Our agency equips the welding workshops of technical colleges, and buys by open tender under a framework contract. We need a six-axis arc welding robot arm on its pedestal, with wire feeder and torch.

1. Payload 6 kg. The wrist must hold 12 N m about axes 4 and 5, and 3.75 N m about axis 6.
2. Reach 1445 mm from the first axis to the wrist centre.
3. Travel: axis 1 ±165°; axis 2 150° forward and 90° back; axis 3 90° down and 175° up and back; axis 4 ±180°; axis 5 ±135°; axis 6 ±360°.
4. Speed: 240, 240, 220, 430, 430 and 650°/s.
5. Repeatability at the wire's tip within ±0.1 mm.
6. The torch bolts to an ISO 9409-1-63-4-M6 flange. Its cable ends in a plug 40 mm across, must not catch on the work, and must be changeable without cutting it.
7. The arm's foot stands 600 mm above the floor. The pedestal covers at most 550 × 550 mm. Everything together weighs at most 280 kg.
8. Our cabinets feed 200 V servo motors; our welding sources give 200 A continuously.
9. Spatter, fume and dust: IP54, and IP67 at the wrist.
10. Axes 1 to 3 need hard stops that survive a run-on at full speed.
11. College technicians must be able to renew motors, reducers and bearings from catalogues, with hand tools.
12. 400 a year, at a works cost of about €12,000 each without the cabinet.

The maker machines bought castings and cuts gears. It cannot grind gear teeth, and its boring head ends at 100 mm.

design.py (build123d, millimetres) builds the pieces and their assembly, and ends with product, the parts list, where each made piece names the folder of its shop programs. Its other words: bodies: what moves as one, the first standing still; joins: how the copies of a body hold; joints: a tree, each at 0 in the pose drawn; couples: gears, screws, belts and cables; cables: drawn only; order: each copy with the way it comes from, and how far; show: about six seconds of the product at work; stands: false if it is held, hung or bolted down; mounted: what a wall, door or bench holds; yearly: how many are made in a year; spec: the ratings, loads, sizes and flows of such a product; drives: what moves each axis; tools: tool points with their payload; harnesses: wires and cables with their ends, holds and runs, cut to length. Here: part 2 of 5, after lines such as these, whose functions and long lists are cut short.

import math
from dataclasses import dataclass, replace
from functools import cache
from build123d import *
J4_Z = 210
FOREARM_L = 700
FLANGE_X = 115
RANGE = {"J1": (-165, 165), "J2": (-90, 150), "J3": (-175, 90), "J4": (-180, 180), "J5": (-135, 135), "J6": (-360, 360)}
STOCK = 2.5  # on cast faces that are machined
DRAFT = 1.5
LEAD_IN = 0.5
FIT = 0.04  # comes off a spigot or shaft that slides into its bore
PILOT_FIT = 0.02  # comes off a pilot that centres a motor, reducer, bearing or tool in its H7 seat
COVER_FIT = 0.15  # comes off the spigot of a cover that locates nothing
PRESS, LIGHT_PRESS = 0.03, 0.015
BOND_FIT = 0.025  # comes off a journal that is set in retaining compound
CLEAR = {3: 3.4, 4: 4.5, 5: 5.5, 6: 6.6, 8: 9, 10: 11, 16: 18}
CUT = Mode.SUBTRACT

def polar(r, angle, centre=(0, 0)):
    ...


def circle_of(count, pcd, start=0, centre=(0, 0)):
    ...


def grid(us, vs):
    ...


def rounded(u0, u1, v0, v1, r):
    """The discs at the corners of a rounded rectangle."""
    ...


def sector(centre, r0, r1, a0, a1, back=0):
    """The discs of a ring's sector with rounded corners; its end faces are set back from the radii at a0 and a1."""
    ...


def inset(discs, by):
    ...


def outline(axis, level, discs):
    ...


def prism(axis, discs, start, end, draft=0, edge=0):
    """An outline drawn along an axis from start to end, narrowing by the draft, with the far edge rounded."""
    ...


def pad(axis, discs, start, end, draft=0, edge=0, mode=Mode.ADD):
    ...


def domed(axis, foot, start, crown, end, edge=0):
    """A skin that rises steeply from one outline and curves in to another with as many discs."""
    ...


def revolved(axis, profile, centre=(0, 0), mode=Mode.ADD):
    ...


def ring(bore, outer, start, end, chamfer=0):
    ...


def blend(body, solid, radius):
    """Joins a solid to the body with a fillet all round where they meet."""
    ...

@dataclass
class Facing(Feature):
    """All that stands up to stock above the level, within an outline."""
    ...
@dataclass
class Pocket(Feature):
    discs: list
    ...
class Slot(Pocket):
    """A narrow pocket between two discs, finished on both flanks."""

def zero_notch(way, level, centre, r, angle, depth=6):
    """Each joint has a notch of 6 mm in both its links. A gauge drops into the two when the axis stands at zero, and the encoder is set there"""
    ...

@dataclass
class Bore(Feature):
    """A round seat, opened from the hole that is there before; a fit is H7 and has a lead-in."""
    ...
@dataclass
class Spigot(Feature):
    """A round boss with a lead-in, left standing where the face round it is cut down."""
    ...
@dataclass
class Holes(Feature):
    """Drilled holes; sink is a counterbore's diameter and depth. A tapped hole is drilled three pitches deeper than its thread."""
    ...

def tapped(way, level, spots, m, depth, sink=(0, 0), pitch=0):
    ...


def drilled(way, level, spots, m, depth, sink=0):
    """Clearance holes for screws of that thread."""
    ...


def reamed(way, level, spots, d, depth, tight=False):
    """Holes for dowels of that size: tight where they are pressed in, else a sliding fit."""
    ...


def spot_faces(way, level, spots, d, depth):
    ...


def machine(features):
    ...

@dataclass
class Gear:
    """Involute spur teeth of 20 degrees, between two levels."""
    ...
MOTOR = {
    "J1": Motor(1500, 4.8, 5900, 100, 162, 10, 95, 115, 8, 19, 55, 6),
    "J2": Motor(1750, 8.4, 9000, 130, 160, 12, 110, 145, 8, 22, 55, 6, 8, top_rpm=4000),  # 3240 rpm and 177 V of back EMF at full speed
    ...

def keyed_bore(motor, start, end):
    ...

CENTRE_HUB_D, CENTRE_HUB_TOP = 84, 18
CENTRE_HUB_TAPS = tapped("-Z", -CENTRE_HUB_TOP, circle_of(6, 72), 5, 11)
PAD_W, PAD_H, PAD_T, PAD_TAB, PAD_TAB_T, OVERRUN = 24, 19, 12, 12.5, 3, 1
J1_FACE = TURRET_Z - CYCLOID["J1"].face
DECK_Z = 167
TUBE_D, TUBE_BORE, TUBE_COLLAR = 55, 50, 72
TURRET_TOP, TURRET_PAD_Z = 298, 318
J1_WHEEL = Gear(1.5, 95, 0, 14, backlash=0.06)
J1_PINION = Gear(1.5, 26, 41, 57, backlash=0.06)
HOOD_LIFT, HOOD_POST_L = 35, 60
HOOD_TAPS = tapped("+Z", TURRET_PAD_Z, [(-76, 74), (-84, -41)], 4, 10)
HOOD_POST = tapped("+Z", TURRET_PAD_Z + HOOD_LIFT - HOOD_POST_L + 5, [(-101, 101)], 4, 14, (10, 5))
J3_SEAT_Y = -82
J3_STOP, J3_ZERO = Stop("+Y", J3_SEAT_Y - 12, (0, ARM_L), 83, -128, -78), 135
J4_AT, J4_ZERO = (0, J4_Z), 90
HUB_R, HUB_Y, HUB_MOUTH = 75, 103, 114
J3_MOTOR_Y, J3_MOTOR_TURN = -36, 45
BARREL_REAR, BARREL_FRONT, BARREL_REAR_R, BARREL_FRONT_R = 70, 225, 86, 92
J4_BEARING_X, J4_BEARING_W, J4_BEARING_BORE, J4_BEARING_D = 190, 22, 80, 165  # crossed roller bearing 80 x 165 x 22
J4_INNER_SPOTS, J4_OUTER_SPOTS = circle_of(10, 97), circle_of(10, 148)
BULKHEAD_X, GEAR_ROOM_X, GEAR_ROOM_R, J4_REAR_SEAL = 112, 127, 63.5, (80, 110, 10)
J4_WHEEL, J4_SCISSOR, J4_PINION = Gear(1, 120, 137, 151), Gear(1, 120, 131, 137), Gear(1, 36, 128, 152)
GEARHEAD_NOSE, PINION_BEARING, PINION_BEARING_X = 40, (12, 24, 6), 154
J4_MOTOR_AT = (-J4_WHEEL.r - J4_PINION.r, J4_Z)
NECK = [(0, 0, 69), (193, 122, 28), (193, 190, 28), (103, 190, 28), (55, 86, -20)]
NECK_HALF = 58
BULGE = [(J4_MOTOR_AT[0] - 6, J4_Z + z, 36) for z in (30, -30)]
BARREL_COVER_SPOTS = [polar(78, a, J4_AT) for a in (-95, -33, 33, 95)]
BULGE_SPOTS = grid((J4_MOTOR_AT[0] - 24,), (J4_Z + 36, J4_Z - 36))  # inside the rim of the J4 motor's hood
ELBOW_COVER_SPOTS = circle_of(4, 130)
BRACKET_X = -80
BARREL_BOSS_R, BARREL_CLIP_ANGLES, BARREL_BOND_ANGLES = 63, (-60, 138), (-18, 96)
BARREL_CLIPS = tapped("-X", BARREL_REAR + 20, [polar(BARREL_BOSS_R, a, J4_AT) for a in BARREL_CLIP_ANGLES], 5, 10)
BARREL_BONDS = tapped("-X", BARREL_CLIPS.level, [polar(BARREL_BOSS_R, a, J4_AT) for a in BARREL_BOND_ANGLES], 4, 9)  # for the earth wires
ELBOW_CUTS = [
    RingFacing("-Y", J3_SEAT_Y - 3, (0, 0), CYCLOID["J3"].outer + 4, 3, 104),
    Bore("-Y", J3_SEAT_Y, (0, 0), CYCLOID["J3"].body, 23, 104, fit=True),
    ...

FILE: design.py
@cache
def elbow_skin():
    rear, front = BARREL_REAR - 5, BARREL_FRONT + 4.5
    with BuildPart() as barrel:
        revolved("X", [(0, rear - 25), (BARREL_REAR_R - 1, rear - 25), (BARREL_FRONT_R + 1, front + 25), (0, front + 25)], J4_AT)
    with BuildPart() as hub:
        revolved("Y", [(0, J3_SEAT_Y - STOCK), (HUB_R - 2.5, J3_SEAT_Y - STOCK), (HUB_R, 0), (HUB_R - 2.5, HUB_Y + STOCK), (0, HUB_Y + STOCK)])
    with BuildPart() as bulge:  # round the J4 pinion
        pad("X", [(-20, J4_Z, 72), *BULGE], rear, 160, 4)
        split(bisect_by=Plane((122, -118, 0), z_dir=(-1, 1, 0)))
        pad("X", [(*J4_MOTOR_AT, 30), (-40, J4_Z, 36)], BULKHEAD_X, 176, 2, 12)
    with BuildPart() as skin:
        for side in (NECK_HALF, -NECK_HALF):
            pad("Y", NECK, 0, side, 2, 24)
        blend(skin, barrel.part, 18)
        blend(skin, hub.part, 14)
        for x, beyond in ((rear, -40), (front, 40)):
            pad("X", rounded(-120, 120, 96, 320, 1), x, x + beyond, mode=CUT)
        add(bulge.part)
        pad("Y", J3_STOP.striker((0, 0), [-limit for limit in RANGE["J3"][::-1]]), J3_STOP.below(PAD_H + 1), 0, -DRAFT)
        for side in (78, -68):
            pad("Y", rounded(BRACKET_X - 4.5, -50, -37, 37, 7), 0, side, DRAFT, 3)
        for x, lean in ((rear, -1), (front, 1)):  # draft on the barrel's ends
            for side in (130, -130):
                add(Solid.extrude(Face(Wire.make_polygon([(x, 0, 96), (x - 3 * lean, side, 96), (x + lean, side, 96), (x + lean, 0, 96)])), (0, 0, 220)), mode=CUT)
    return skin.part


@cache
def elbow_room():
    with BuildPart() as room:
        for side in (NECK_HALF - 10, 10 - NECK_HALF):
            pad("Y", [(60, 12, 20), (153, 104, 20), (150, 160, 20), (106, 160, 20), (55, 86, -30), (40, 30, 20)], 0, side, 2, 14)
        revolved("Y", ring(0, 2 * HUB_R - 6, J3_SEAT_Y, J3_MOTOR_Y + STOCK), mode=CUT)
        revolved("Y", [(0, J3_SEAT_Y - STOCK), (53, J3_SEAT_Y - STOCK), (53, J3_MOTOR_Y - 12, 3), (31, J3_MOTOR_Y - 12), (31, J3_MOTOR_Y + STOCK), (64, J3_MOTOR_Y + STOCK, 6),
                       (64, 74, 8), (54, 86, 4), (54, HUB_Y + STOCK), (0, HUB_Y + STOCK)])
        revolved("X", ring(0, 2 * GEAR_ROOM_R + 16, BULKHEAD_X, BARREL_FRONT), J4_AT, CUT)
        revolved("X", [(0, BARREL_REAR - 5), (67, BARREL_REAR - 5), (67, 84, 3), (79, 94, 6), (79, BULKHEAD_X, 4), (51, BULKHEAD_X), (51, GEAR_ROOM_X), (GEAR_ROOM_R, GEAR_ROOM_X, 3),
                       (GEAR_ROOM_R, J4_BEARING_X + STOCK), (79.5, J4_BEARING_X + STOCK, 2), (79.5, BARREL_FRONT + 5), (0, BARREL_FRONT + 5)], J4_AT)
        pad("X", sector(J4_AT, GEAR_ROOM_R - 8, 80, -25, 125), GEAR_ROOM_X + 4, 168)
        pad("X", [(*J4_MOTOR_AT, 30)], BARREL_REAR - 5, BULKHEAD_X)
        for angle, spot in zip(BARREL_CLIP_ANGLES + BARREL_BOND_ANGLES, BARREL_CLIPS.spots + BARREL_BONDS.spots):
            pad("X", [(*spot, 6.5), (*polar(20, angle + 25, spot), 8)], BARREL_CLIPS.level - STOCK, BULKHEAD_X + 1, mode=CUT)
    return room.part


def make_elbow_housing():
    with BuildPart() as elbow:
        add(elbow_skin())
        add(elbow_room(), mode=CUT)
        machine(ELBOW_CUTS)
    return elbow.part


# ---------------------------------------------------------------- Forearm
ROOT_X, ROOT_SPIGOT = J4_BEARING_X + J4_BEARING_W, 110
J5_AT = (FOREARM_L, 0)
BEAM_FACE_Y, BEAM_CROWN_Y, BEAM_FLOOR_Y, BEAM_BACK_Y, BELT_COVER_Y = -65, -60, -72, -104, -146
BEAM = [(262, -97, 26), (330, -92, 28), (450, -32, 60), (640, -250, -200), (*J5_AT, 49), (655, -8, 60), (350, 156, -150), (262, -10, 26)]
BEAM_CROWN = [(398, -80, 12), (470, -62, 12), (635, -19, 12), (635, 22, 12), (394, -13, 12)]
BEAM_SPOTS = [(358, -8), (370, -97), (467, 6), (482, -72), (580, 26), (589, -48)]
MOTOR_BOX, MOTOR_BOX_Y = rounded(240, 357, -119, -28, 16), 55
ROOT_COVER_SPOTS = grid((253, 344), (-106, -41))
J5_SEAT_Y, J5_FACE_Y, J5_PLATE_Y = -70, -50, -87
BELT_PITCH, BELT_TEETH, BELT_W, BELT_Y = 3, 306, 9, -112  # HTD 918-3M
J5_PULLEY_TEETH = (30, 40)
PULLEY_R = [teeth * BELT_PITCH / (2 * math.pi) for teeth in J5_PULLEY_TEETH]
BELT_RUN = (BELT_TEETH - sum(J5_PULLEY_TEETH) / 2) * BELT_PITCH / 2
BELT_CENTRES, BELT_SLOPE = BELT_RUN - (PULLEY_R[1] - PULLEY_R[0]) ** 2 / (2 * BELT_RUN), 11
J5_MOTOR_AT = polar(BELT_CENTRES, 180 + BELT_SLOPE, J5_AT)
J5_PLATE_SPOTS = grid((-37, 37), (-15, 15))
WAVE_CASE_SPOTS, WAVE_OUTPUT_SPOTS, WAVE_INPUT_SPOTS = circle_of(12, 74), circle_of(12, 40), circle_of(6, 25.5)
BEAM_SCREWS = spot_faces("+Y", BEAM_CROWN_Y, BEAM_SPOTS, 11, 12)
BEAM_CLIPS = tapped("-Y", BEAM_FLOOR_Y - 9, [(296, -9), (450, -30), (590, -8)], 5, 13, (16, 3))
BEAM_BONDS = tapped("-Y", BEAM_CLIPS.level, [(400, -52), (535, 4)], 4, 12, BEAM_CLIPS.sink)  # for the earth wires
GUARD_SPOTS, GUARD_LIFT = grid((-57,), (-10, 10)), 45  # the J5 guard stands on two posts between the belt's strands
GUARD_TAPS = replace(BEAM_BONDS, spots=[polar(v, BELT_SLOPE + 90, polar(u, BELT_SLOPE, J5_AT)) for u, v in GUARD_SPOTS])
ROOT_WIRE_HOLE = Holes("-Y", BEAM_FLOOR_Y - 2, [(258, -18)], 20, 47, (25, 3), ream=True)
SLEEVE_SEAL, SLEEVE_SEAL_X = (50, 60, 5), 274  # it runs on the guide sleeve, and keeps fume and dust from the wiring and the belt
FOREARM_CUTS = [
    Facing("-Y", BEAM_BACK_Y, rounded(230, 755, -128, 58, 30)),
    Pocket("-Y", J5_PLATE_Y - 3, rounded(J5_MOTOR_AT[0] - 50, J5_MOTOR_AT[0] + 52, J5_MOTOR_AT[1] - 30, J5_MOTOR_AT[1] + 40, 8), 3),
    Bore("-Y", J5_PLATE_Y, J5_MOTOR_AT, 58, 22),
    tapped("-Y", J5_PLATE_Y, [(J5_MOTOR_AT[0] + x, J5_MOTOR_AT[1] + z) for x, z in J5_PLATE_SPOTS], 4, 10),
    ROOT_WIRE_HOLE,
    spot_faces("-Y", J5_PLATE_Y - 3, [(330, -45)], 18, 36),
    BEAM_CLIPS, BEAM_BONDS, GUARD_TAPS,
    drilled("-Y", BEAM_BACK_Y, BEAM_SPOTS, 5, 34),
    Facing("+Y", MOTOR_BOX_Y, rounded(238, 360, -122, -26, 5), 8),
    tapped("+Y", MOTOR_BOX_Y, ROOT_COVER_SPOTS, 4, 10),
    Bore("+Y", BEAM_FACE_Y, J5_AT, 86, BEAM_FACE_Y - J5_SEAT_Y, 56),
    Bore("+Y", J5_SEAT_Y, J5_AT, 64, 26, 56, fit=True),
    tapped("+Y", J5_SEAT_Y, [(FOREARM_L + x, z) for x, z in WAVE_CASE_SPOTS], 3, 11),
    BEAM_SCREWS, *[Slot("+Y", BEAM_CROWN_Y, [(x, z - 3, 6), (x, z + 3, 6)], 9) for x, z in BEAM_SPOTS[2:4]],
    zero_notch("+Y", BEAM_FACE_Y, J5_AT, 49, 0, 9),
    Facing("-X", ROOT_X, [(0, 0, 64)], 5),
    Spigot("-X", ROOT_X, (0, 0), ROOT_SPIGOT, BARREL_FRONT + 1 - ROOT_X, 130),
    Bore("-X", ROOT_X, (0, 0), J4_BEARING_BORE, 5, 70, fit=True),
    Bore("-X", ROOT_X + 5, (0, 0), 76, 19, 70),
    Bore("-X", SLEEVE_SEAL_X - 5, (0, 0), SLEEVE_SEAL[1] + 6, 4.5, 54),
    Bore("-X", SLEEVE_SEAL_X - LEAD_IN, (0, 0), SLEEVE_SEAL[1], SLEEVE_SEAL[2] + LEAD_IN, 54, fit=True),
    tapped("-X", ROOT_X, J4_INNER_SPOTS, 5, 15),
    zero_notch("-X", BARREL_FRONT + 1, (0, 0), 63, J4_ZERO, 8),
]


@cache
def forearm_skin():
    back = BEAM_BACK_Y - STOCK
    with BuildPart() as root:
        revolved("X", [(0, ROOT_X - 5), (62, ROOT_X - 2), (63, 230, 20), (57, 280, 100), (44, 356), (0, 356)])
        split(bisect_by=Plane((328, 0, 0), z_dir=(-1, 0, -1)))
        fillet(root.faces().sort_by(Axis((0, 0, 0), (1, 0, 1))).filter_by(Plane((0, 0, 0), z_dir=(1, 0, 1)))[-1].edges().filter_by(GeomType.LINE, reverse=True), 5)
    with BuildPart() as skin:
        pad("Y", BEAM, back, BEAM_FACE_Y, DRAFT, 4)
        pad("Y", inset(BEAM_CROWN, -6), BEAM_FACE_Y, BEAM_CROWN_Y, 60, 6)
        pad("Y", MOTOR_BOX, BEAM_FACE_Y - 5, MOTOR_BOX_Y + STOCK, DRAFT)
        pad("Y", [(256, -40, 14), (325, -40, 14), (300, -6, 14), (256, -2, 14)], BEAM_FACE_Y - 5, 0, DRAFT)
        add(root.part)
    return skin.part


@cache
def forearm_channel():
    back = BEAM_BACK_Y - STOCK
    with BuildPart() as channel:
        pad("Y", inset(BEAM, 7), back, BEAM_FLOOR_Y, 2.5, 4)
        for spot in BEAM_SPOTS:
            pad("Y", [(*spot, 10)], BEAM_FLOOR_Y, back - 1, 3, mode=CUT)
        for spot in BEAM_CLIPS.spots + BEAM_BONDS.spots + GUARD_TAPS.spots:
            pad("Y", [(*spot, 8)], BEAM_FLOOR_Y, BEAM_CLIPS.level + 0.5, 5, mode=CUT)
        pad("Y", [(*J5_AT, 46)], BEAM_FLOOR_Y, J5_SEAT_Y - 24, 3, mode=CUT)
        pad("Y", rounded(230, 352, -130, -44, 8), BEAM_FLOOR_Y, J5_PLATE_Y - STOCK, 3, mode=CUT)
        pad("Y", [(*J5_AT, 29.5)], back, BEAM_FACE_Y, 2)
    return channel.part


@cache
def forearm_room():
    with BuildPart() as room:
        revolved("X", [(0, ROOT_X - 6), (36, ROOT_X - 6), (36, 232, 3), (48, 236, 5), (46, 268, 8), (27, 272, 3), (27, 362), (0, 362)])
        pad("Y", rounded(250, 347, -110, -36, 24), MOTOR_BOX_Y + 9, BEAM_FLOOR_Y + 4, 0.5, 5)
    return room.part


def make_forearm():
    with BuildPart() as forearm:
        add(forearm_skin())
        add([forearm_room(), forearm_channel()], mode=CUT)
        machine(FOREARM_CUTS)
    return forearm.part


COVER_WALL = 4.5
BELT_COVER_CUTS = [Facing("+Y", BEAM_BACK_Y, FOREARM_CUTS[0].discs), tapped("+Y", BEAM_BACK_Y, BEAM_SPOTS, 5, 10)]


@cache
def belt_cover_skin():
    return prism("Y", BEAM, BEAM_BACK_Y + STOCK, BELT_COVER_Y, 13, 10)


@cache
def belt_cover_room():
    rim = BEAM_BACK_Y + STOCK
    with BuildPart() as room:
        pad("Y", inset(BEAM, COVER_WALL), rim, BELT_COVER_Y + COVER_WALL, 13, 6)
        for spot in BEAM_SPOTS:
            pad("Y", [(*spot, 7.5), (spot[0], spot[1] + math.copysign(12, spot[1] + 30), 7.5)], BELT_COVER_Y, rim + 1, 2, mode=CUT)
    return room.part


def make_belt_cover():
    with BuildPart() as cover:
        add(belt_cover_skin())
        add(belt_cover_room(), mode=CUT)
        machine(BELT_COVER_CUTS)
    return cover.part


# ---------------------------------------------------------------- Wrist
WRIST_REAR, WRIST_SPLIT, WRIST_FRONT = 33, 87, 105
WRIST_R, WRIST_BORE, WRIST_PILOT, WRIST_PLATE_Y = 58, 45, 101, -41
J6_THINNING = 0.02  # off each tooth: 3.6 arc minutes of play at the flange, 0.05 mm at the contact tip
J6_WHEEL = Gear(1, 98, 66, 76, -0.3, J6_THINNING)
J6_PINION = Gear(1, 12, 65, 78, 0.3, J6_THINNING)
J6_IDLER = Gear(0.5, 90, 78, 84, -0.5, J6_THINNING)
J6_MOTOR_TEETH = Gear(0.5, 18, 15.5, MOTOR["J6"].reach, 0.5, J6_THINNING)
J6_IDLER_AT = (0, -J6_WHEEL.r - J6_PINION.r)
J6_MOTOR_AT, J6_MOTOR_X = (0, J6_IDLER_AT[1] - J6_IDLER.r - J6_MOTOR_TEETH.r), 62
# The spindle has no play: its two angular contact bearings face each other, and the cap preloads them against a shim
# The preload outlasts the growth of the warm aluminium round them, and their small contact angle sets their load centres well apart
# Their outer rings are pressed (N7); the inner ones slide up to the spindle's shoulders on retaining compound, so that no press force goes through the balls
# The compound shears at 12 N/mm2 at most, so that a hand puller breaks it
J6_REAR_BEARING, J6_FRONT_BEARING, IDLER_BEARING = (50, 65, 7), (60, 78, 10), (4, 9, 4)
SHIM_T = 0.5
J6_REAR_BEARING_X, J6_FRONT_BEARING_X, IDLER_BEARING_X = 46, 88, (60, WRIST_SPLIT)
J6_REAR_SEAL, J6_REAR_SEAL_X, MOUTH_D, MOUTH_X = (50, 60, 5), 39, 52, 36  # the J6 liner's collar is shut in between the mouth and the seal
# One casting: the ring round J6, the pod of its motor, and the arm to J5 with a duct for the wires
WRIST_RING = [(0, WRIST_REAR - 0.5), (50.5, WRIST_REAR - 0.5, 7), (53, 56, 40), (WRIST_R + 0.3, 74, 40), (WRIST_R - 0.6, WRIST_FRONT + 2, 10), (0, WRIST_FRONT + 2)]
POD_Z, POD_HALF, POD_END, POD_REAR, POD_CORNER, POD_BELLY = J6_MOTOR_AT[1], 31, -22, -30, 18, 15
POD_FLOOR_Y, OVAL_Y, LID_Y = -31, 29, -25
POD_CORNERS = [(POD_REAR + POD_CORNER, POD_Z + side * (POD_HALF - POD_CORNER), POD_CORNER) for side in (1, -1)]
POD_WEB = [(56, -24, 18), (30, POD_Z + POD_HALF + 8, -8)]
POD_NOSE = (57, POD_Z, POD_HALF)
POD = [*POD_CORNERS, (58, POD_Z - POD_HALF + 44, 44), (84, -24, 18), *POD_WEB]
POD_CROWN = [*POD_CORNERS, POD_NOSE, (76, -24, 18), *POD_WEB]
OVAL = inset([*POD_CORNERS, (POD_NOSE[0] - 1, *POD_NOSE[1:])], 1)
WRIST_HUB = (-2, 0, 33)
WRIST_ARM, WRIST_PLATE = [WRIST_HUB, (-2, -62, 16), (34, -62, 16), (44, 12, 16)], [(0, 0, 30), (56, -10, 12), (56, 10, 12)]
WRIST_DUCT, WRIST_LID = [(0, 0, 24.5), (-6, -35, 9), (15, -35, 9)], inset([WRIST_HUB, (-15, -41, 9), (22, -41, 9)], 0.5)
LID_SPOTS = [*[polar(29, angle) for angle in (100, 175)], (-16.5, -43), (25, -44)]
WRIST_CAP_SPOTS, CHIN_SPOTS = [polar(54, a) for a in (-35, 15, 65, 115, 165, 215)], grid((-12, 12), (-87,))
WRIST_SCREWS = spot_faces("+Y", WRIST_PLATE_Y, WAVE_OUTPUT_SPOTS, 7.5, 3.2)
WRIST_HOOD_SPOTS, OVAL_SPOTS = grid((0,), (POD_Z - 25.5, POD_Z + 25.5)), [(-13, POD_Z + 25.5), (81, POD_Z)]
WRIST_HOOD_BOSS_R = 4.2  # round the hood's screws
MOTOR_WAY, MOTOR_SEAT = (rounded(-22, 46, POD_Z - 22, POD_Z + top, 9) for top in (22, 21.5))  # the motor slides in from behind, and its seat leaves a wall round the idler's bearing
LINER_HEAD, LINER_Y, LINER_L, J6_ZERO = 29, -42.5, 85, 90
IDLER_RELIEF, IDLER_FLOAT = 7.6, 0.2  # the idler's inner rings stand clear of the floors, and its stack has end play
CAP_DOWELS = reamed("+X", WRIST_SPLIT, [polar(54.3, a) for a in (-58, 140)], 3, 6, tight=True)  # they bring the cap's bearings into line
WRIST_CLIP = tapped("+Y", WRIST_PLATE_Y, [(16, -24)], 5, 14)
WRIST_BOND = tapped("+Y", OVAL_Y, [(67, POD_Z)], 4, 9)  # for the earth wire
J6_MOTOR_TAPS = tapped("-X", J6_MOTOR_X, MOTOR["J6"].spots(J6_MOTOR_AT), 4, 9)
J6_PLUGS = tapped("-Y", -WRIST_R - 0.5, grid((81,), (-16, 3)), 5, 13.5, (7, 4))  # grease inlet and vent

WRIST_CUTS = [
    Facing("+X", WRIST_SPLIT, rounded(-60, 60, -116, 60, 10), 4),
    Bore("+X", WRIST_SPLIT, (0, 0), WRIST_PILOT, WRIST_SPLIT - 64, 52, fit=True),
    Bore("+X", 64, (0, 0), J6_REAR_BEARING[1] + 6, 10, 50),
    Bore("+X", 54, (0, 0), J6_REAR_BEARING[1] - PRESS, 54 - J6_REAR_BEARING_X + SHIM_T, 46, fit=True),
    Bore("+X", J6_REAR_BEARING_X - SHIM_T, (0, 0), J6_REAR_SEAL[1], J6_REAR_BEARING_X - SHIM_T - MOUTH_X, 46, fit=True),
    Bore("+X", MOUTH_X, (0, 0), MOUTH_D, MOUTH_X - WRIST_REAR + 2, 46),
    Bore("+X", WRIST_SPLIT, J6_IDLER_AT, 49, 10),
    Bore("+X", 77, J6_IDLER_AT, 17, 13),
    Bore("+X", 64, J6_IDLER_AT, 9, 4, fit=True),
    spot_faces("+X", IDLER_BEARING_X[0], [J6_IDLER_AT], IDLER_RELIEF, 0.6), CAP_DOWELS,
    Holes("+X", WRIST_SPLIT, [J6_MOTOR_AT], 13, 28),
    tapped("+X", WRIST_SPLIT, WRIST_CAP_SPOTS + CHIN_SPOTS, 3, 8),
    Pocket("-X", POD_END - 4, rounded(-42, 42, -124, -49, 9), 4),
    Pocket("-X", POD_END, MOTOR_WAY, 22),
    Pocket("-X", J6_MOTOR_X - 10, MOTOR_SEAT, 10),
    Bore("-X", J6_MOTOR_X, J6_MOTOR_AT, MOTOR["J6"].pilot, 3, 13, fit=True, lead=0),
    tapped("-X", POD_END, WRIST_HOOD_SPOTS, 3, 8),
    Bore("-Y", J5_FACE_Y - 4, (0, 0), 68, 3.2),
    Bore("-Y", J5_FACE_Y - 0.8, (0, 0), 54, 0.8),
    Bore("-Y", J5_FACE_Y, (0, 0), LINER_HEAD, LINER_Y - J5_FACE_Y, fit=True), Bore("-Y", LINER_Y, (0, 0), LINER_HEAD - 3, 2.5),
    drilled("-Y", J5_FACE_Y, WAVE_OUTPUT_SPOTS, 3, WRIST_PLATE_Y - J5_FACE_Y),
    zero_notch("-Y", -WRIST_R + 3, (0, 0), 42, 0, 8), J6_PLUGS,
    Pocket("+Y", OVAL_Y + STOCK, inset(OVAL, -2), STOCK),
    Pocket("+Y", LID_Y + STOCK, rounded(-44, 31.5, -50, 42, 9), STOCK),
    Pocket("+Y", LID_Y, WRIST_DUCT, LID_Y - WRIST_PLATE_Y),
    WRIST_SCREWS, WRIST_CLIP, WRIST_BOND,
    tapped("+Y", OVAL_Y, OVAL_SPOTS, 3, 8),
]
LID_TAPS = tapped("+Y", LID_Y, LID_SPOTS, 3, 7)


def drafted_ends(rear, front):
    """What lies between two faces across x that lean in from the middle plane."""
    return Part() + [prism("Y", rounded(rear, front, -140, 80, 5), 0, side, DRAFT) for side in (70, -70)]


@cache
def wrist_head():
    """The skin that runs on unbroken from the body over its cap."""
    with BuildPart() as head:
        revolved("X", WRIST_RING)
        add(drafted_ends(WRIST_REAR, 2 * WRIST_FRONT), mode=Mode.INTERSECT)
        add(domed("Y", POD, 0, POD_CROWN, OVAL_Y - 0.5) + prism("Y", POD, 0, POD_FLOOR_Y, DRAFT, POD_BELLY))
    return head.part


@cache
def wrist_skin():
    with BuildPart() as skin:
        add(wrist_head())
        pad("Y", OVAL, OVAL_Y - 2, OVAL_Y + STOCK, DRAFT)
        for spot in WRIST_HOOD_SPOTS:
            pad("X", [(*spot, WRIST_HOOD_BOSS_R)], POD_REAR, POD_REAR + POD_CORNER)
        add(drafted_ends(POD_END - 3.5, WRIST_SPLIT + 3.5), mode=Mode.INTERSECT)
        pad("Y", WRIST_ARM, LID_Y + STOCK, -46, DRAFT, 5)
        pad("Y", WRIST_PLATE, WRIST_PLATE_Y, J5_FACE_Y - 3, DRAFT, 2)
    return skin.part


@cache
def wrist_bore():
    with BuildPart() as bore:
        revolved("X", [(0, WRIST_SPLIT + 4), (48, WRIST_SPLIT + 4), (47, 67, 4), (30, 67, 3), (28, 50), (23.5, 40), (23.5, WRIST_REAR), (0, WRIST_REAR)])
    return bore.part


@cache
def wrist_room():
    """The motor's trough, the duct, and the passage between them."""
    top = OVAL_Y + STOCK
    with BuildPart() as room:
        pad("Y", rounded(-7, J6_MOTOR_X - STOCK, POD_Z - 26, POD_Z + 26, 8), top, -25, 1, 6)
        pad("Y", rounded(POD_REAR - 10, 10, POD_Z - 20, POD_Z + 20, 8), top, -20, 1, 6.5)
        pad("Z", rounded(0, 22, WRIST_PLATE_Y + 2, LID_Y - 4, 4), -36, POD_Z + 14)
        pad("Y", rounded(-1, 23, POD_Z + 10, POD_Z + 24.5, 5), -15, WRIST_PLATE_Y + 0.5, edge=4)
        pad("Y", inset(WRIST_DUCT, STOCK), LID_Y + STOCK, WRIST_PLATE_Y + STOCK, 2, 3)
    return room.part


def make_wrist_body():
    with BuildPart() as wrist:
        add(wrist_skin())
        add([wrist_bore(), wrist_room()], mode=CUT)
        machine([*WRIST_CUTS, J6_MOTOR_TAPS, LID_TAPS])
    return wrist.part


CAP_SPIGOT = 2.5
WRIST_CAP_SCREWS, CHIN_SCREWS = (drilled("+X", WRIST_FRONT, spots, 3, WRIST_FRONT - WRIST_SPLIT, sink) for spots, sink in ((WRIST_CAP_SPOTS, 4), (CHIN_SPOTS, 14)))
WRIST_CAP_CUTS = [
    Facing("-X", WRIST_SPLIT - CAP_SPIGOT, WRIST_CUTS[0].discs),
    Spigot("-X", WRIST_SPLIT - CAP_SPIGOT, (0, 0), WRIST_PILOT - COVER_FIT, CAP_SPIGOT, 220),
    Bore("-X", WRIST_SPLIT - CAP_SPIGOT, (0, 0), J6_FRONT_BEARING[1] - PRESS, 11 + CAP_SPIGOT, fit=True),
    Bore("-X", J6_FRONT_BEARING_X + 10, (0, 0), 70, 10, fit=True),
    Bore("-X", WRIST_SPLIT, J6_IDLER_AT, 9, 4 + IDLER_FLOAT, fit=True, lead=0),
    Bore("-X", WRIST_SPLIT + 4, J6_IDLER_AT, IDLER_RELIEF, 1),
    reamed("-X", WRIST_SPLIT, CAP_DOWELS.spots, 3, 5),
    Facing("+X", WRIST_FRONT, WRIST_CUTS[0].discs),
    WRIST_CAP_SCREWS, CHIN_SCREWS,
    zero_notch("+X", WRIST_FRONT, (0, 0), 49, J6_ZERO, 3),
]


def wrist_cap_skin():
    return wrist_head().split(Plane.YZ.offset(WRIST_SPLIT - CAP_SPIGOT - STOCK))


def make_wrist_cap():
    with BuildPart() as cap:
        add(wrist_cap_skin())
        machine(WRIST_CAP_CUTS)
    return cap.part


# ---------------------------------------------------------------- Covers
BARREL_COVER_X = 48
SLEEVE_D, SLEEVE_BORE, SLEEVE_SEAT, SLEEVE_END = SLEEVE_SEAL[0], 44, 48, 284  # guides the torch cable through J4
GEARHEAD = replace(MOTOR["J4"], shaft=PINION_BEARING[0], pilot=54)
GEARHEAD_RATIO, GEARHEAD_X = 20, 26
BARREL_COVER = [(*J4_AT, BARREL_REAR_R + 0.5), *BULGE]
BARREL_COVER_SCREWS = Holes("-X", BARREL_COVER_X, BARREL_COVER_SPOTS, CLEAR[5], BARREL_REAR - BARREL_COVER_X, (18, 12))
BULGE_SCREWS = drilled("-X", BARREL_COVER_X, BULGE_SPOTS, 5, BARREL_COVER_SCREWS.depth, BARREL_COVER_SCREWS.sink[1])
J4_HOOD, J4_HOOD_X, HOOD_WALL = rounded(J4_MOTOR_AT[0] - 38, J4_MOTOR_AT[0] + 39, J4_Z - 52, J4_Z + 46, 14), -84, 2.5
J4_HOOD_SEAT = inset(J4_HOOD, -2)  # the hood's whole rim lies on this land in neutral-cure silicone, and its two screws have nylon patches
J4_HOOD_SPOTS = grid((J4_MOTOR_AT[0] + 12,), (J4_Z + 53, J4_Z - 59))
J4_WIRE_HOLE = Holes("-X", BARREL_COVER_X, [(-55, J4_Z - 40)], 16, 26)
BARREL_COVER_CUTS = [
    Facing("+X", BARREL_REAR + 3, inset(BARREL_COVER, -2)),
    Spigot("+X", BARREL_REAR + 3, J4_AT, 140 - FIT, 3, 260),
    Bore("+X", BARREL_REAR + 3, J4_AT, SLEEVE_SEAT, 26, fit=True),
    Bore("+X", BARREL_REAR + 3, J4_MOTOR_AT, GEARHEAD.pilot + 0.5, 26),  # the gearbox is centred by its nose, in the housing
    Facing("-X", BARREL_COVER_X, inset(BARREL_COVER, -2)),
    BARREL_COVER_SCREWS, BULGE_SCREWS, J4_WIRE_HOLE,
    tapped("-X", BARREL_COVER_X, GEARHEAD.spots(J4_MOTOR_AT), 5, 14),
    tapped("-X", BARREL_COVER_X, J4_HOOD_SPOTS, 4, 10),
]


def barrel_cover_skin():
    front, rear = BARREL_REAR + 3 + STOCK, BARREL_COVER_X - 2
    with BuildPart() as skin:
        pad("X", BARREL_COVER, front, rear, 3, 14)
        pad("X", J4_HOOD_SEAT, front, rear, DRAFT, 1.5)
    return skin.part


def make_barrel_cover():
    with BuildPart() as cover:
        add(barrel_cover_skin())
        machine(BARREL_COVER_CUTS)
    return cover.part


ELBOW_COVER_T = 12
ELBOW_COVER_WEB, ELBOW_SPIGOT = 8, 3
ELBOW_COVER_WAIST = ELBOW_COVER_T - ELBOW_COVER_WEB
ELBOW_COVER = [(0, ELBOW_COVER_WAIST), (51, ELBOW_COVER_WAIST, 4), (52, -ELBOW_SPIGOT - 2), (HUB_MOUTH / 2 + 1.5, -ELBOW_SPIGOT - 2), (HUB_MOUTH / 2 + 2, -2, 1.5), (HUB_R - 2.75, -2),
               (HUB_R - 2.5, ELBOW_COVER_WAIST), (HUB_R - 2.75, ELBOW_COVER_T, 7.5), (0, ELBOW_COVER_T)]
ELBOW_COVER_SCREWS = Holes("+Z", ELBOW_COVER_T, ELBOW_COVER_SPOTS, CLEAR[5], ELBOW_COVER_T, (12, 6))
ELBOW_VENT = tapped("+Z", ELBOW_COVER_T, [(29, -33)], 5, 10)
ELBOW_COVER_CUTS = [Facing("-Z", -ELBOW_SPIGOT, [(0, 0, HUB_R)]), Spigot("-Z", -ELBOW_SPIGOT, (0, 0), HUB_MOUTH - COVER_FIT, ELBOW_SPIGOT, 2 * HUB_R), ELBOW_COVER_SCREWS, ELBOW_VENT]


def make_elbow_cover():
    with BuildPart() as cover:
        revolved("Z", ELBOW_COVER)
        machine(ELBOW_COVER_CUTS)
    return cover.part


ROOT_COVER_T = 3
ROOT_COVER_SCREWS = drilled("+Y", MOTOR_BOX_Y + ROOT_COVER_T, ROOT_COVER_SPOTS, 4, ROOT_COVER_T)


def make_root_cover():
    with BuildPart() as cover:
        pad("Y", inset(MOTOR_BOX, 3.5), MOTOR_BOX_Y, MOTOR_BOX_Y + ROOT_COVER_T)
        ROOT_COVER_SCREWS.cut()
    return cover.part


EAR_T = 3.5
J4_HOOD_SCREWS = drilled("-X", BARREL_COVER_X - EAR_T, J4_HOOD_SPOTS, 4, EAR_T)


def j4_hood_skin():
    return prism("X", J4_HOOD, BARREL_COVER_X, J4_HOOD_X, 1, 9) + prism("X", [(*spot, 7) for spot in J4_HOOD_SPOTS], BARREL_COVER_X, J4_HOOD_SCREWS.level, 2)


def make_j4_motor_hood():
    with BuildPart() as hood:
        add(j4_hood_skin())
        pad("X", inset(J4_HOOD, HOOD_WALL), BARREL_COVER_X, J4_HOOD_X + HOOD_WALL, 1, 9 - HOOD_WALL, CUT)
        J4_HOOD_SCREWS.cut()
    return hood.part


HOOD_FRONT, HOOD_BACK, HOOD_CORNER, HOOD_ROOF = -66, -138, 4.5, TURRET_PAD_Z + HOOD_LIFT
BATTERY_ROOM = rounded(HOOD_BACK, HOOD_FRONT, -50, 44, HOOD_CORNER)  # walled off where the hood stands on the deck
HOOD_PORCH = [(x, y, HOOD_CORNER) for x, y in ((HOOD_BACK + HOOD_CORNER, 46.5), (HOOD_FRONT - HOOD_CORNER, 46.5), (HOOD_FRONT - HOOD_CORNER, 108), (-109, 108))]
BATTERY_HOOD = [*BATTERY_ROOM[:2], *HOOD_PORCH[2:], HOOD_PORCH[0]]
HOOD_NOTCH = [(0, TURRET_PAD_Z - 5, 11), (0, HOOD_ROOF - 9.5, 8)]  # for the wires
BATTERY_HOOD_SCREWS = drilled("+Z", HOOD_ROOF + HOOD_WALL, HOOD_TAPS.spots + HOOD_POST.spots, 4, HOOD_WALL)


def battery_hood_skin():
    return prism("Z", BATTERY_HOOD, TURRET_PAD_Z, HOOD_ROOF + HOOD_WALL, 1, 2)


def make_battery_hood():
    with BuildPart() as hood:
        add(battery_hood_skin())
        for room in (BATTERY_ROOM, HOOD_PORCH):
            pad("Z", inset(room, HOOD_WALL), TURRET_PAD_Z, HOOD_ROOF, 0.7, 1, CUT)
        pad("X", HOOD_NOTCH, HOOD_FRONT, HOOD_FRONT - 6, mode=CUT)
        BATTERY_HOOD_SCREWS.cut()
    return hood.part


SEAT_T, FLUTE_R = 2.5, 3.6  # the small covers' screws sit in flutes
WRIST_HOOD_SCREWS = drilled("-X", POD_END - SEAT_T, WRIST_HOOD_SPOTS, 3, SEAT_T)


def wrist_hood_skin():
    with BuildPart() as skin:
        pad("Y", POD, 0, OVAL_Y, DRAFT)
        pad("Y", POD, 0, POD_FLOOR_Y, DRAFT, POD_BELLY)
        pad("X", rounded(-50, OVAL_Y, -130, -30, 5), POD_END, POD_REAR - 1, 0.6, mode=Mode.INTERSECT)
        for y, z in WRIST_HOOD_SPOTS:
            pad("X", [(y, z, WRIST_HOOD_BOSS_R)], POD_END, WRIST_HOOD_SCREWS.level, 2)
            pad("X", [(y, z, FLUTE_R), (y, z + (z - POD_Z) / 3, FLUTE_R)], WRIST_HOOD_SCREWS.level, POD_REAR - 1, -3, mode=CUT)
    return skin.part


def make_wrist_hood():
    """It rounds off the pod behind the encoder."""
    with BuildPart() as hood:
        add(wrist_hood_skin())
        pad("X", rounded(-20, OVAL_Y - HOOD_WALL, POD_Z - 19.5, POD_Z + 19.5, 8), POD_END, POD_REAR + 3, 2, 2.5, CUT)
        WRIST_HOOD_SCREWS.cut()
    return hood.part


OVAL_TOP, OVAL_H, OVAL_EDGE = [(-1, POD_Z + 5, 23), (-1, POD_Z - 5, 23), (50, POD_Z, 28)], 14, 8
OVAL_SCREWS = drilled("+Y", OVAL_Y + SEAT_T, OVAL_SPOTS, 3, SEAT_T)


def oval_cover_skin(under=0):
    dome = Solid.make_loft([outline("Y", OVAL_Y, inset(OVAL, under)), outline("Y", OVAL_Y + OVAL_H - under, inset(OVAL_TOP, under))], ruled=True)
    with BuildPart() as skin:
        add(dome)
        fillet(skin.edges().group_by(Axis.Y)[-1], OVAL_EDGE - under)
        for spot, outward in zip(OVAL_SPOTS, (90, 0)):
            pad("Y", [(*spot, FLUTE_R + under), (*polar(10, outward, spot), FLUTE_R + under + 2)], OVAL_Y if under else OVAL_SCREWS.level, OVAL_Y + OVAL_H, -3, mode=CUT)
    return skin.part


def make_oval_cover():
    with BuildPart() as cover:
        add(oval_cover_skin())
        add(oval_cover_skin(HOOD_WALL), mode=CUT)
        OVAL_SCREWS.cut()
    return cover.part


LID_T = 3
LID_SCREWS = drilled("+Y", LID_Y + LID_T, LID_SPOTS, 3, LID_T)


def make_wrist_lid():
    with BuildPart() as lid:  # over the duct and the J5 output screws
        pad("Y", WRIST_LID, LID_Y, LID_SCREWS.level)
        LID_SCREWS.cut()
    return lid.part


# ---------------------------------------------------------------- Gears, shafts and rings
TUBE_R = (TUBE_D - FIT) / 2
CABLE_TUBE = [(TUBE_BORE / 2, DECK_Z - 4, -LEAD_IN), (TUBE_R, DECK_Z - 4, -1), (TUBE_R, J1_FACE - 4), (TUBE_COLLAR / 2, J1_FACE - 4), (TUBE_COLLAR / 2, J1_FACE), (TUBE_R, J1_FACE),
              (TUBE_R, TURRET_PAD_Z + 2, -1), (TUBE_BORE / 2, TURRET_PAD_Z + 2, -LEAD_IN)]
TUBE_LINER = [(22.5, DECK_Z - 6, -1.5), (TUBE_BORE / 2 + 0.04, DECK_Z - 6, -LEAD_IN), (TUBE_BORE / 2 + 0.04, TURRET_PAD_Z + 2), (TUBE_D / 2, TURRET_PAD_Z + 2), (TUBE_D / 2, TURRET_PAD_Z + 12, -LEAD_IN),
              (26, TURRET_PAD_Z + 12), (23.5, TURRET_PAD_Z + 7), (22.5, TURRET_PAD_Z)]  # the cables slide on it, and leave by its bell mouth
GUIDE_SLEEVE = [(SLEEVE_BORE / 2, BARREL_COVER_X - 4, -1), (SLEEVE_SEAT / 2 + 0.05, BARREL_COVER_X - 4, -LEAD_IN), (SLEEVE_SEAT / 2 + 0.05, BARREL_REAR + 3), (SLEEVE_D / 2, BARREL_REAR + 3),
                (SLEEVE_D / 2, SLEEVE_END, -1), (SLEEVE_BORE / 2, SLEEVE_END, -1.5)]
J1_WHEEL_BLANK = [(31, 2), (CENTRE_HUB_D / 2, 2), (CENTRE_HUB_D / 2, 0, -LEAD_IN), (J1_WHEEL.tip, 0), (J1_WHEEL.tip, J1_WHEEL.end), (31, J1_WHEEL.end)]
J1_WHEEL_SCREWS = drilled("+Z", J1_WHEEL.end, CENTRE_HUB_TAPS.spots, 5, J1_WHEEL.end)
J1_PINION_HUB = 12
J1_PINION_BLANK = [(MOTOR["J1"].shaft / 2, J1_PINION_HUB, -LEAD_IN), (17, J1_PINION_HUB, -LEAD_IN), (17, J1_PINION.start), (J1_PINION.tip, J1_PINION.start), (J1_PINION.tip, J1_PINION.end), (MOTOR["J1"].shaft / 2, J1_PINION.end)]
J1_SET_SCREW = tapped("+X", 17, [(0, 24)], 5, 8)
J4_PINION_BORE = GEARHEAD.shaft - LIGHT_PRESS
J4_PINION_BLANK = [(J4_PINION_BORE / 2, J4_PINION.start, -LEAD_IN), (J4_PINION.tip, J4_PINION.start), (J4_PINION.tip, J4_PINION.end), (J4_PINION_BORE / 2, J4_PINION.end)]
POINT_ANGLE, POINT_DEPTH = 60, 2.8  # a vee in each gap points the leading ends of the pinion's teeth
J4_FLANGE_X, J4_SHAFT_END, J4_STUB_R = J4_BEARING_X - 10, ROOT_X + 4, (J4_REAR_SEAL[0] - FIT) / 2
J4_BORE_R, LINER_GRIP = 37, 0.04
J4_SHAFT_BLANK = [(J4_BORE_R, BULKHEAD_X - 1, -LEAD_IN), (J4_STUB_R, BULKHEAD_X - 1, -1), (J4_STUB_R, J4_WHEEL.start), (J4_WHEEL.tip, J4_WHEEL.start), (J4_WHEEL.tip, J4_WHEEL.end), (55, J4_WHEEL.end), (55, J4_BEARING_X),
                  ((J4_BEARING_BORE - PILOT_FIT) / 2, J4_BEARING_X), ((J4_BEARING_BORE - PILOT_FIT) / 2, J4_SHAFT_END, -LEAD_IN), (J4_BORE_R, J4_SHAFT_END, -LEAD_IN)]
# Across J4 the wires touch only acetal and the guide sleeve's PTFE coat: a liner with round mouths in the shaft and the forearm's neck, and a bush where they leave the root.
J4_BARB_R = J4_BORE_R + 0.4  # it snaps out behind the shaft's end
J4_LINER = [(J4_BORE_R - 1.5, BULKHEAD_X - 5, 3), (J4_STUB_R - 0.5, BULKHEAD_X - 5, -LEAD_IN), (J4_STUB_R - 0.5, BULKHEAD_X - 1), (J4_BARB_R, BULKHEAD_X - 1), (J4_BARB_R, J4_SHAFT_END + 1),
            (J4_BORE_R, J4_SHAFT_END + 4), (J4_BORE_R, ROOT_X + 24, -0.3), (J4_BORE_R - 1.5, ROOT_X + 24, 1)]
J4_LINER_SEAT = ring(2 * (J4_BORE_R + LINER_GRIP), 2 * J4_BARB_R + 1, BULKHEAD_X - 1, J4_SHAFT_END + 0.3)
ROOT_BUSH = [(8, -32, 1.5), (ROOT_WIRE_HOLE.d / 2 + LINER_GRIP, -32, -0.3), (ROOT_WIRE_HOLE.d / 2 + LINER_GRIP, 0), (12, 0), (12, 3, -LEAD_IN), (8, 3, 3)]
J4_SHAFT_WAIST = ring(82, 112, J4_WHEEL.end, J4_FLANGE_X)
SNAP_GROOVE = ring(78, 81, J4_SCISSOR.start - 2.1, J4_SCISSOR.start)
J4_SHAFT_SCREWS = drilled("-Z", J4_FLANGE_X, J4_INNER_SPOTS, 5, 10)
J4_KEY_HOLES = Holes("-Z", J4_WHEEL.start, J4_INNER_SPOTS, 9.5, J4_WHEEL.end - J4_WHEEL.start)
J4_SHAFT_CUTS = [replace(J4_SHAFT_SCREWS, way="+Z", level=J4_BEARING_X), J4_KEY_HOLES]
# The J4 wheel is split. Five springs in facing pockets twist the scissor gear against it with 22 N m, so that both flanks touch the pinion and the mesh has no play.
SPRING_D, SPRING_WIRE, SPRING_COILS, SPRING_L, SPRING_FREE, SPRING_SLACK = 7, 1.4, 5.5, 14, 16.3, 0.4
SPRING_R, SPRING_ANGLES = 48.5, range(18, 360, 72)
J4_SCISSOR_BLANK = ring(J4_REAR_SEAL[0], 2 * J4_SCISSOR.tip, J4_SCISSOR.start, J4_SCISSOR.end)
SCISSOR_TURN = math.degrees((J4_WHEEL.backlash + J4_PINION.backlash) / 2 / J4_WHEEL.r)


def spring_pockets(way, behind, ahead):
    corners = rounded(SPRING_R - 6.7, SPRING_R + 6.7, -SPRING_L / 2 - behind, SPRING_L / 2 + ahead, 3.2)
    return [Pocket(way, J4_WHEEL.start, [(*polar(v, angle + 90, polar(u, angle)), r) for u, v, r in corners], SPRING_D / 2 + 0.1) for angle in SPRING_ANGLES]


# Out of mesh, a dowel in a wider hole stops the halves 0.22 mm out of line. The pinion's pointed teeth catch 0.4 mm, and cam them into line as it goes in.
SCISSOR_DOWEL = reamed("-Z", J4_WHEEL.start, [polar(SPRING_R, 54)], 6, 7, tight=True)
SCISSOR_STOP = Holes("+Z", J4_SCISSOR.end, SCISSOR_DOWEL.spots, 6.35, J4_SCISSOR.end - J4_SCISSOR.start + 0.5, ream=True)
J4_WHEEL_POCKETS = [*spring_pockets("-Z", 0, SPRING_SLACK), SCISSOR_DOWEL]
J4_SCISSOR_CUTS = [replace(J4_KEY_HOLES, way="+Z", depth=J4_SCISSOR.end - J4_SCISSOR.start), *spring_pockets("+Z", SPRING_SLACK, 0), SCISSOR_STOP]
TRACK_D, TRACK_BORE = 115, ROOT_SPIGOT - 0.08
J4_SEAL_TRACK = [(TRACK_BORE / 2, ROOT_X + 0.5), (TRACK_D / 2, ROOT_X + 0.5, -LEAD_IN), (TRACK_D / 2, BARREL_FRONT + 1), (TRACK_BORE / 2, BARREL_FRONT + 1, -LEAD_IN)]
J6_MOTOR_HUB = ring(MOTOR["J6"].shaft, 12, 3.5, 9)
J6_MOTOR_NECK = ring(8.2, 13, J6_MOTOR_HUB[2][1], J6_MOTOR_TEETH.start)  # the hob runs out in it
J6_MOTOR_PINION_BLANK = [*J6_MOTOR_HUB[:3], *ring(MOTOR["J6"].shaft, 2 * J6_MOTOR_TEETH.tip, J6_MOTOR_HUB[2][1], J6_MOTOR_TEETH.end)[1:]]
J6_SET_SCREW = tapped("+X", J6_MOTOR_HUB[1][0], [(0, 6.2)], 3, 5)
J6_SPINDLE_START, J6_SPINDLE_END = J6_REAR_SEAL_X + 1, 108
J6_REAR_R, J6_FRONT_R = ((bearing[0] - BOND_FIT) / 2 for bearing in (J6_REAR_BEARING, J6_FRONT_BEARING))
J6_SPINDLE_BLANK = [(WRIST_BORE / 2, J6_SPINDLE_START, -1), (J6_REAR_R, J6_SPINDLE_START, -LEAD_IN), (J6_REAR_R, J6_REAR_BEARING_X + 7), (27, J6_REAR_BEARING_X + 7), (27, J6_WHEEL.start), (J6_WHEEL.tip, J6_WHEEL.start),
                    (J6_WHEEL.tip, J6_WHEEL.end), (31.5, J6_WHEEL.end), (31.5, J6_FRONT_BEARING_X), (J6_FRONT_R, J6_FRONT_BEARING_X), (J6_FRONT_R, J6_SPINDLE_END, -LEAD_IN), (WRIST_BORE / 2, J6_SPINDLE_END)]
J6_SPINDLE_TAPS = tapped("+Z", J6_SPINDLE_END, circle_of(8, 53, 22.5), 3, 8)
# Two flats in each shoulder let a puller's claws in behind the bearing's inner ring; they stay 0.2 clear of its journal
J6_PULLER_FLATS = [Pocket(way, side * (bore / 2 + 2.5), rounded(-14, 14, start, end, 3), 2.3) for bore, start, end in (
    (J6_REAR_BEARING[0], J6_REAR_BEARING_X + 4, J6_WHEEL.start - 2), (J6_FRONT_BEARING[0], J6_WHEEL.end + 2, J6_FRONT_BEARING_X + 3)) for way, side in (("+X", 1), ("-X", -1))]
# The torch cable touches nothing that turns with J6: it lies in a fixed acetal liner with a bell mouth.
J6_LINER_BORE, J6_LINER_D, J6_LINER_END = 41, WRIST_BORE - 0.8, 96
J6_LINER = [(J6_LINER_BORE / 2, WRIST_REAR, 4.5), ((MOUTH_D - 0.4) / 2, WRIST_REAR), ((MOUTH_D - 0.4) / 2, MOUTH_X), (J6_REAR_SEAL[1] / 2 + LINER_GRIP, MOUTH_X, -LEAD_IN),
            (J6_REAR_SEAL[1] / 2 + LINER_GRIP, J6_REAR_SEAL_X), (J6_LINER_D / 2, J6_REAR_SEAL_X), (J6_LINER_D / 2, J6_LINER_END, -0.3), (J6_LINER_BORE / 2, J6_LINER_END, 1)]
IDLER_SEAT = 8
J6_PINION_BLANK = [(0, 60), (2, 60, -0.3), (2, 64), (2.7, 64), (2.7, J6_PINION.start), (J6_PINION.tip, J6_PINION.start), (J6_PINION.tip, J6_PINION.end), ((IDLER_SEAT + PRESS) / 2, J6_PINION.end),
                   ((IDLER_SEAT + PRESS) / 2, J6_IDLER.end + 1, -LEAD_IN), (2.7, J6_IDLER.end + 1), (2.7, WRIST_SPLIT), (2, WRIST_SPLIT), (2, WRIST_SPLIT + 4, -0.3), (0, WRIST_SPLIT + 4)]
J6_IDLER_BLANK = [(IDLER_SEAT / 2, J6_IDLER.start, -LEAD_IN), *ring(IDLER_SEAT, 2 * J6_IDLER.tip, J6_IDLER.start, J6_IDLER.end)[1:]]
BARREL_RING = [(65, ROOT_X, -LEAD_IN), ((J4_BEARING_D - COVER_FIT) / 2, ROOT_X, -LEAD_IN), ((J4_BEARING_D - COVER_FIT) / 2, BARREL_FRONT), (TRACK_D / 2 + 1, BARREL_FRONT), (TRACK_D / 2 + 1, ROOT_X + 9), (65, ROOT_X + 9)]
BARREL_RING_SCREWS = drilled("+Z", BARREL_FRONT, J4_OUTER_SPOTS, 5, BARREL_FRONT - ROOT_X, 5.5)
LINER_SKIRT = LINER_Y - J5_FACE_Y - 0.3  # the head is shut in between the wrist body and the J5 reducer
LINER_GATE = LINER_HEAD / 2 - 0.8  # a flat on the head leaves room for the gate's vestige
J5_LINER = [(7.5, 0, 3), (LINER_HEAD / 2 - 0.15, 0), (LINER_HEAD / 2 - 0.3, LINER_SKIRT), (12.6, LINER_SKIRT), (12.4, 2.2, 0.5), (9.1, 2.2, 0.5), (8.4, LINER_L), (7.3, LINER_L), (6.8, LINER_L - 1)]
FLANGE_D, FLANGE_PILOT, FLANGE_PCD = 84, 80, 63  # ISO 9409-1-63-4-M6, centred on its outer pilot; the bore is opened for the torch cable
TOOL_FLANGE = [(WRIST_BORE / 2, J6_SPINDLE_END), (J6_FRONT_R + PILOT_FIT / 2, J6_SPINDLE_END), (J6_FRONT_R + PILOT_FIT / 2, WRIST_FRONT + 1, -LEAD_IN), (FLANGE_D / 2, WRIST_FRONT + 1, -LEAD_IN), (FLANGE_D / 2, FLANGE_X - 3),
               ((FLANGE_PILOT - PILOT_FIT) / 2, FLANGE_X - 3), ((FLANGE_PILOT - PILOT_FIT) / 2, FLANGE_X, -LEAD_IN), (WRIST_BORE / 2, FLANGE_X, -LEAD_IN)]
TOOL_FLANGE_SCREWS = Holes("+Z", FLANGE_X, J6_SPINDLE_TAPS.spots, CLEAR[3], 7, (6, 3.5))
TOOL_TAPS = tapped("+Z", FLANGE_X, circle_of(4, FLANGE_PCD, 45), 6, 11)
TOOL_PIN_HOLE = reamed("+Z", FLANGE_X, [(FLANGE_PCD / 2, 0)], 6, 10)

TOOL_FLANGE_CUTS = [TOOL_FLANGE_SCREWS, TOOL_TAPS, TOOL_PIN_HOLE, zero_notch("+Z", FLANGE_X, (0, 0), FLANGE_D / 2 + 1, J6_ZERO, 5.5)]


def turned(profile, *features):
    with BuildPart() as piece:
        revolved("Z", profile)
        machine(features)
    return piece.part


def make_cable_tube():
    return turned(CABLE_TUBE)


def make_tube_liner():
    return turned(TUBE_LINER)


def make_j1_centre_gear():
    return turned(J1_WHEEL_BLANK, J1_WHEEL_SCREWS, J1_WHEEL)


def make_j1_pinion():
    with BuildPart() as pinion:
        revolved("Z", J1_PINION_BLANK)
        keyed_bore(MOTOR["J1"], 0, J1_PINION.end)
        machine([J1_SET_SCREW, J1_PINION])
    return pinion.part


def make_j4_pinion():
    half = POINT_DEPTH * math.tan(math.radians(POINT_ANGLE / 2))
    with BuildPart() as vee:
        with BuildSketch(Plane.YZ.offset(J4_PINION.root)):
            Polygon((0, J4_PINION.end - POINT_DEPTH), (half, J4_PINION.end), (-half, J4_PINION.end), align=None)
        extrude(amount=4)
        add(Solid.make_cone(0, half, POINT_DEPTH, Plane((J4_PINION.root, 0, J4_PINION.end - POINT_DEPTH), x_dir=(0, 1, 0)), 180))
    with BuildPart() as pinion:
        revolved("Z", J4_PINION_BLANK)
        keyed_bore(replace(GEARHEAD, shaft=J4_PINION_BORE), 0, J4_PINION.end)
        J4_PINION.cut()
        with PolarLocations(0, J4_PINION.teeth, 180 / J4_PINION.teeth):
            add(vee.part, mode=CUT)
    return pinion.part


def make_j4_gear_shaft():
    with BuildPart() as shaft:
        revolved("Z", J4_SHAFT_BLANK)
        revolved("Z", J4_SHAFT_WAIST, mode=CUT)
        revolved("Z", SNAP_GROOVE, mode=CUT)
        machine([*J4_SHAFT_CUTS, *J4_WHEEL_POCKETS, J4_WHEEL])
    return shaft.part


def make_j4_scissor_gear():
    return turned(J4_SCISSOR_BLANK, *J4_SCISSOR_CUTS, J4_SCISSOR)


@cache
def make_scissor_spring():
    return turned(ring(SPRING_D - 2 * SPRING_WIRE, SPRING_D, 0, SPRING_L))


def make_j4_liner():
    with BuildPart() as liner:
        revolved("Z", J4_LINER)
        revolved("Z", J4_LINER_SEAT, mode=CUT)
    return liner.part


def make_root_bush():
    return turned(ROOT_BUSH)


def make_j4_seal_track():
    return turned(J4_SEAL_TRACK)


def make_j6_motor_pinion():
    with BuildPart() as pinion:
        revolved("Z", J6_MOTOR_PINION_BLANK)
        revolved("Z", J6_MOTOR_NECK, mode=CUT)
        machine([J6_SET_SCREW, J6_MOTOR_TEETH])
    return pinion.part


def make_j6_spindle():
    return turned(J6_SPINDLE_BLANK, J6_SPINDLE_TAPS, *J6_PULLER_FLATS, J6_WHEEL)


def make_j6_pinion():
    return turned(J6_PINION_BLANK, J6_PINION)


def make_j6_idler_gear():
    return turned(J6_IDLER_BLANK, J6_IDLER)


def make_barrel_ring():
    return turned(BARREL_RING, BARREL_RING_SCREWS)


def make_j5_liner(profile=J5_LINER):
    with BuildPart() as liner:
        revolved("Z", profile)
        pad("Z", rounded(LINER_GATE, LINER_HEAD, -10, 10, 1), 0, LINER_SKIRT, -1, mode=CUT)
    return liner.part


def make_j6_liner():
    return turned(J6_LINER)


def make_tool_flange():
    return turned(TOOL_FLANGE, *TOOL_FLANGE_CUTS)


def make_guide_sleeve():
    return turned(GUIDE_SLEEVE)


# ---------------------------------------------------------------- Torch mount, about z along J6
MOUNT_END, CLAMP_Z, CLAMP_END, TORCH_D, INSULATOR_D = 130, 200, 226, 32, 36
MOUNT_RING = [(WRIST_BORE / 2, FLANGE_X), (FLANGE_PILOT / 2 + FIT, FLANGE_X), (FLANGE_PILOT / 2 + FIT, FLANGE_X - 2.5, -0.3), (FLANGE_D / 2, FLANGE_X - 2.5, -0.3), (FLANGE_D / 2, MOUNT_END, -1), (WRIST_BORE / 2, MOUNT_END, -1)]
STRUT_W, STRUT_T, STRUT_Y = 25, 12, 33
STRUT_SPOT, STRUT_PINS = [(0, STRUT_Y)], grid((-8.5, 8.5), (STRUT_Y,))
MOUNT_SCREWS = drilled("+Z", MOUNT_END, TOOL_TAPS.spots, 6, MOUNT_END - FLANGE_X, 1.5)
STRUT_SCREWS = drilled("-Z", FLANGE_X, STRUT_SPOT, 6, MOUNT_END - FLANGE_X, 7)
TOOL_DOWEL = reamed("-Z", FLANGE_X, TOOL_PIN_HOLE.spots, 6, 7, tight=True)
MOUNT_CUTS = [MOUNT_SCREWS, reamed("+Z", MOUNT_END, STRUT_PINS, 4, 6), STRUT_SCREWS, TOOL_DOWEL]
STRUT_ENDS = ("-Z", MOUNT_END), ("+Z", CLAMP_Z)
STRUT_DOWELS = [reamed(*face, STRUT_PINS, 4, 7, tight=True) for face in STRUT_ENDS]
STRUT_CUTS = [*[tapped(*face, STRUT_SPOT, 6, 16) for face in STRUT_ENDS], *STRUT_DOWELS]
CLAMP, CLAMP_SLIT = [(0, 0, 27), (-14, -25, 4), (14, -25, 4), (0, 0, 27), (9, 37, 4), (-9, 37, 4)], 2
CLAMP_SCREWS = drilled("+Z", CLAMP_END, STRUT_SPOT, 6, CLAMP_END - CLAMP_Z, 8)
TORCH_KEYWAY = Slot("+Z", CLAMP_END, [(15, 0, 3), (21, 0, 3)], 4)  # it clocks the bent neck
PINCH_SPOT = [(-23, (CLAMP_Z + CLAMP_END) / 2)]
PINCH_SCREW = drilled("+X", 22, PINCH_SPOT, 5, 21.5, 15)
CLAMP_CUTS = [Bore("+Z", CLAMP_END, (0, 0), INSULATOR_D, CLAMP_END - CLAMP_Z + 1, fit=True), CLAMP_SCREWS, TORCH_KEYWAY, reamed("-Z", CLAMP_Z, STRUT_PINS, 4, 6), PINCH_SCREW, tapped("+X", 0, PINCH_SPOT, 5, 23)]


def make_torch_mount():
    return turned(MOUNT_RING, *MOUNT_CUTS)


def make_torch_strut():
    with BuildPart() as strut:
        with BuildSketch(Plane.XY.offset(MOUNT_END)):
            with Locations((0, STRUT_Y)):
                Rectangle(STRUT_W, STRUT_T)
        extrude(amount=CLAMP_Z - MOUNT_END)
        machine(STRUT_CUTS)
    return strut.part


def make_torch_clamp():
    with BuildPart() as clamp:
        pad("Z", CLAMP, CLAMP_Z, CLAMP_END)
        with Locations((0, *PINCH_SPOT[0])):
            Box(CLAMP_SLIT, 16, CLAMP_END - CLAMP_Z, mode=CUT)
        machine(CLAMP_CUTS)
    return clamp.part
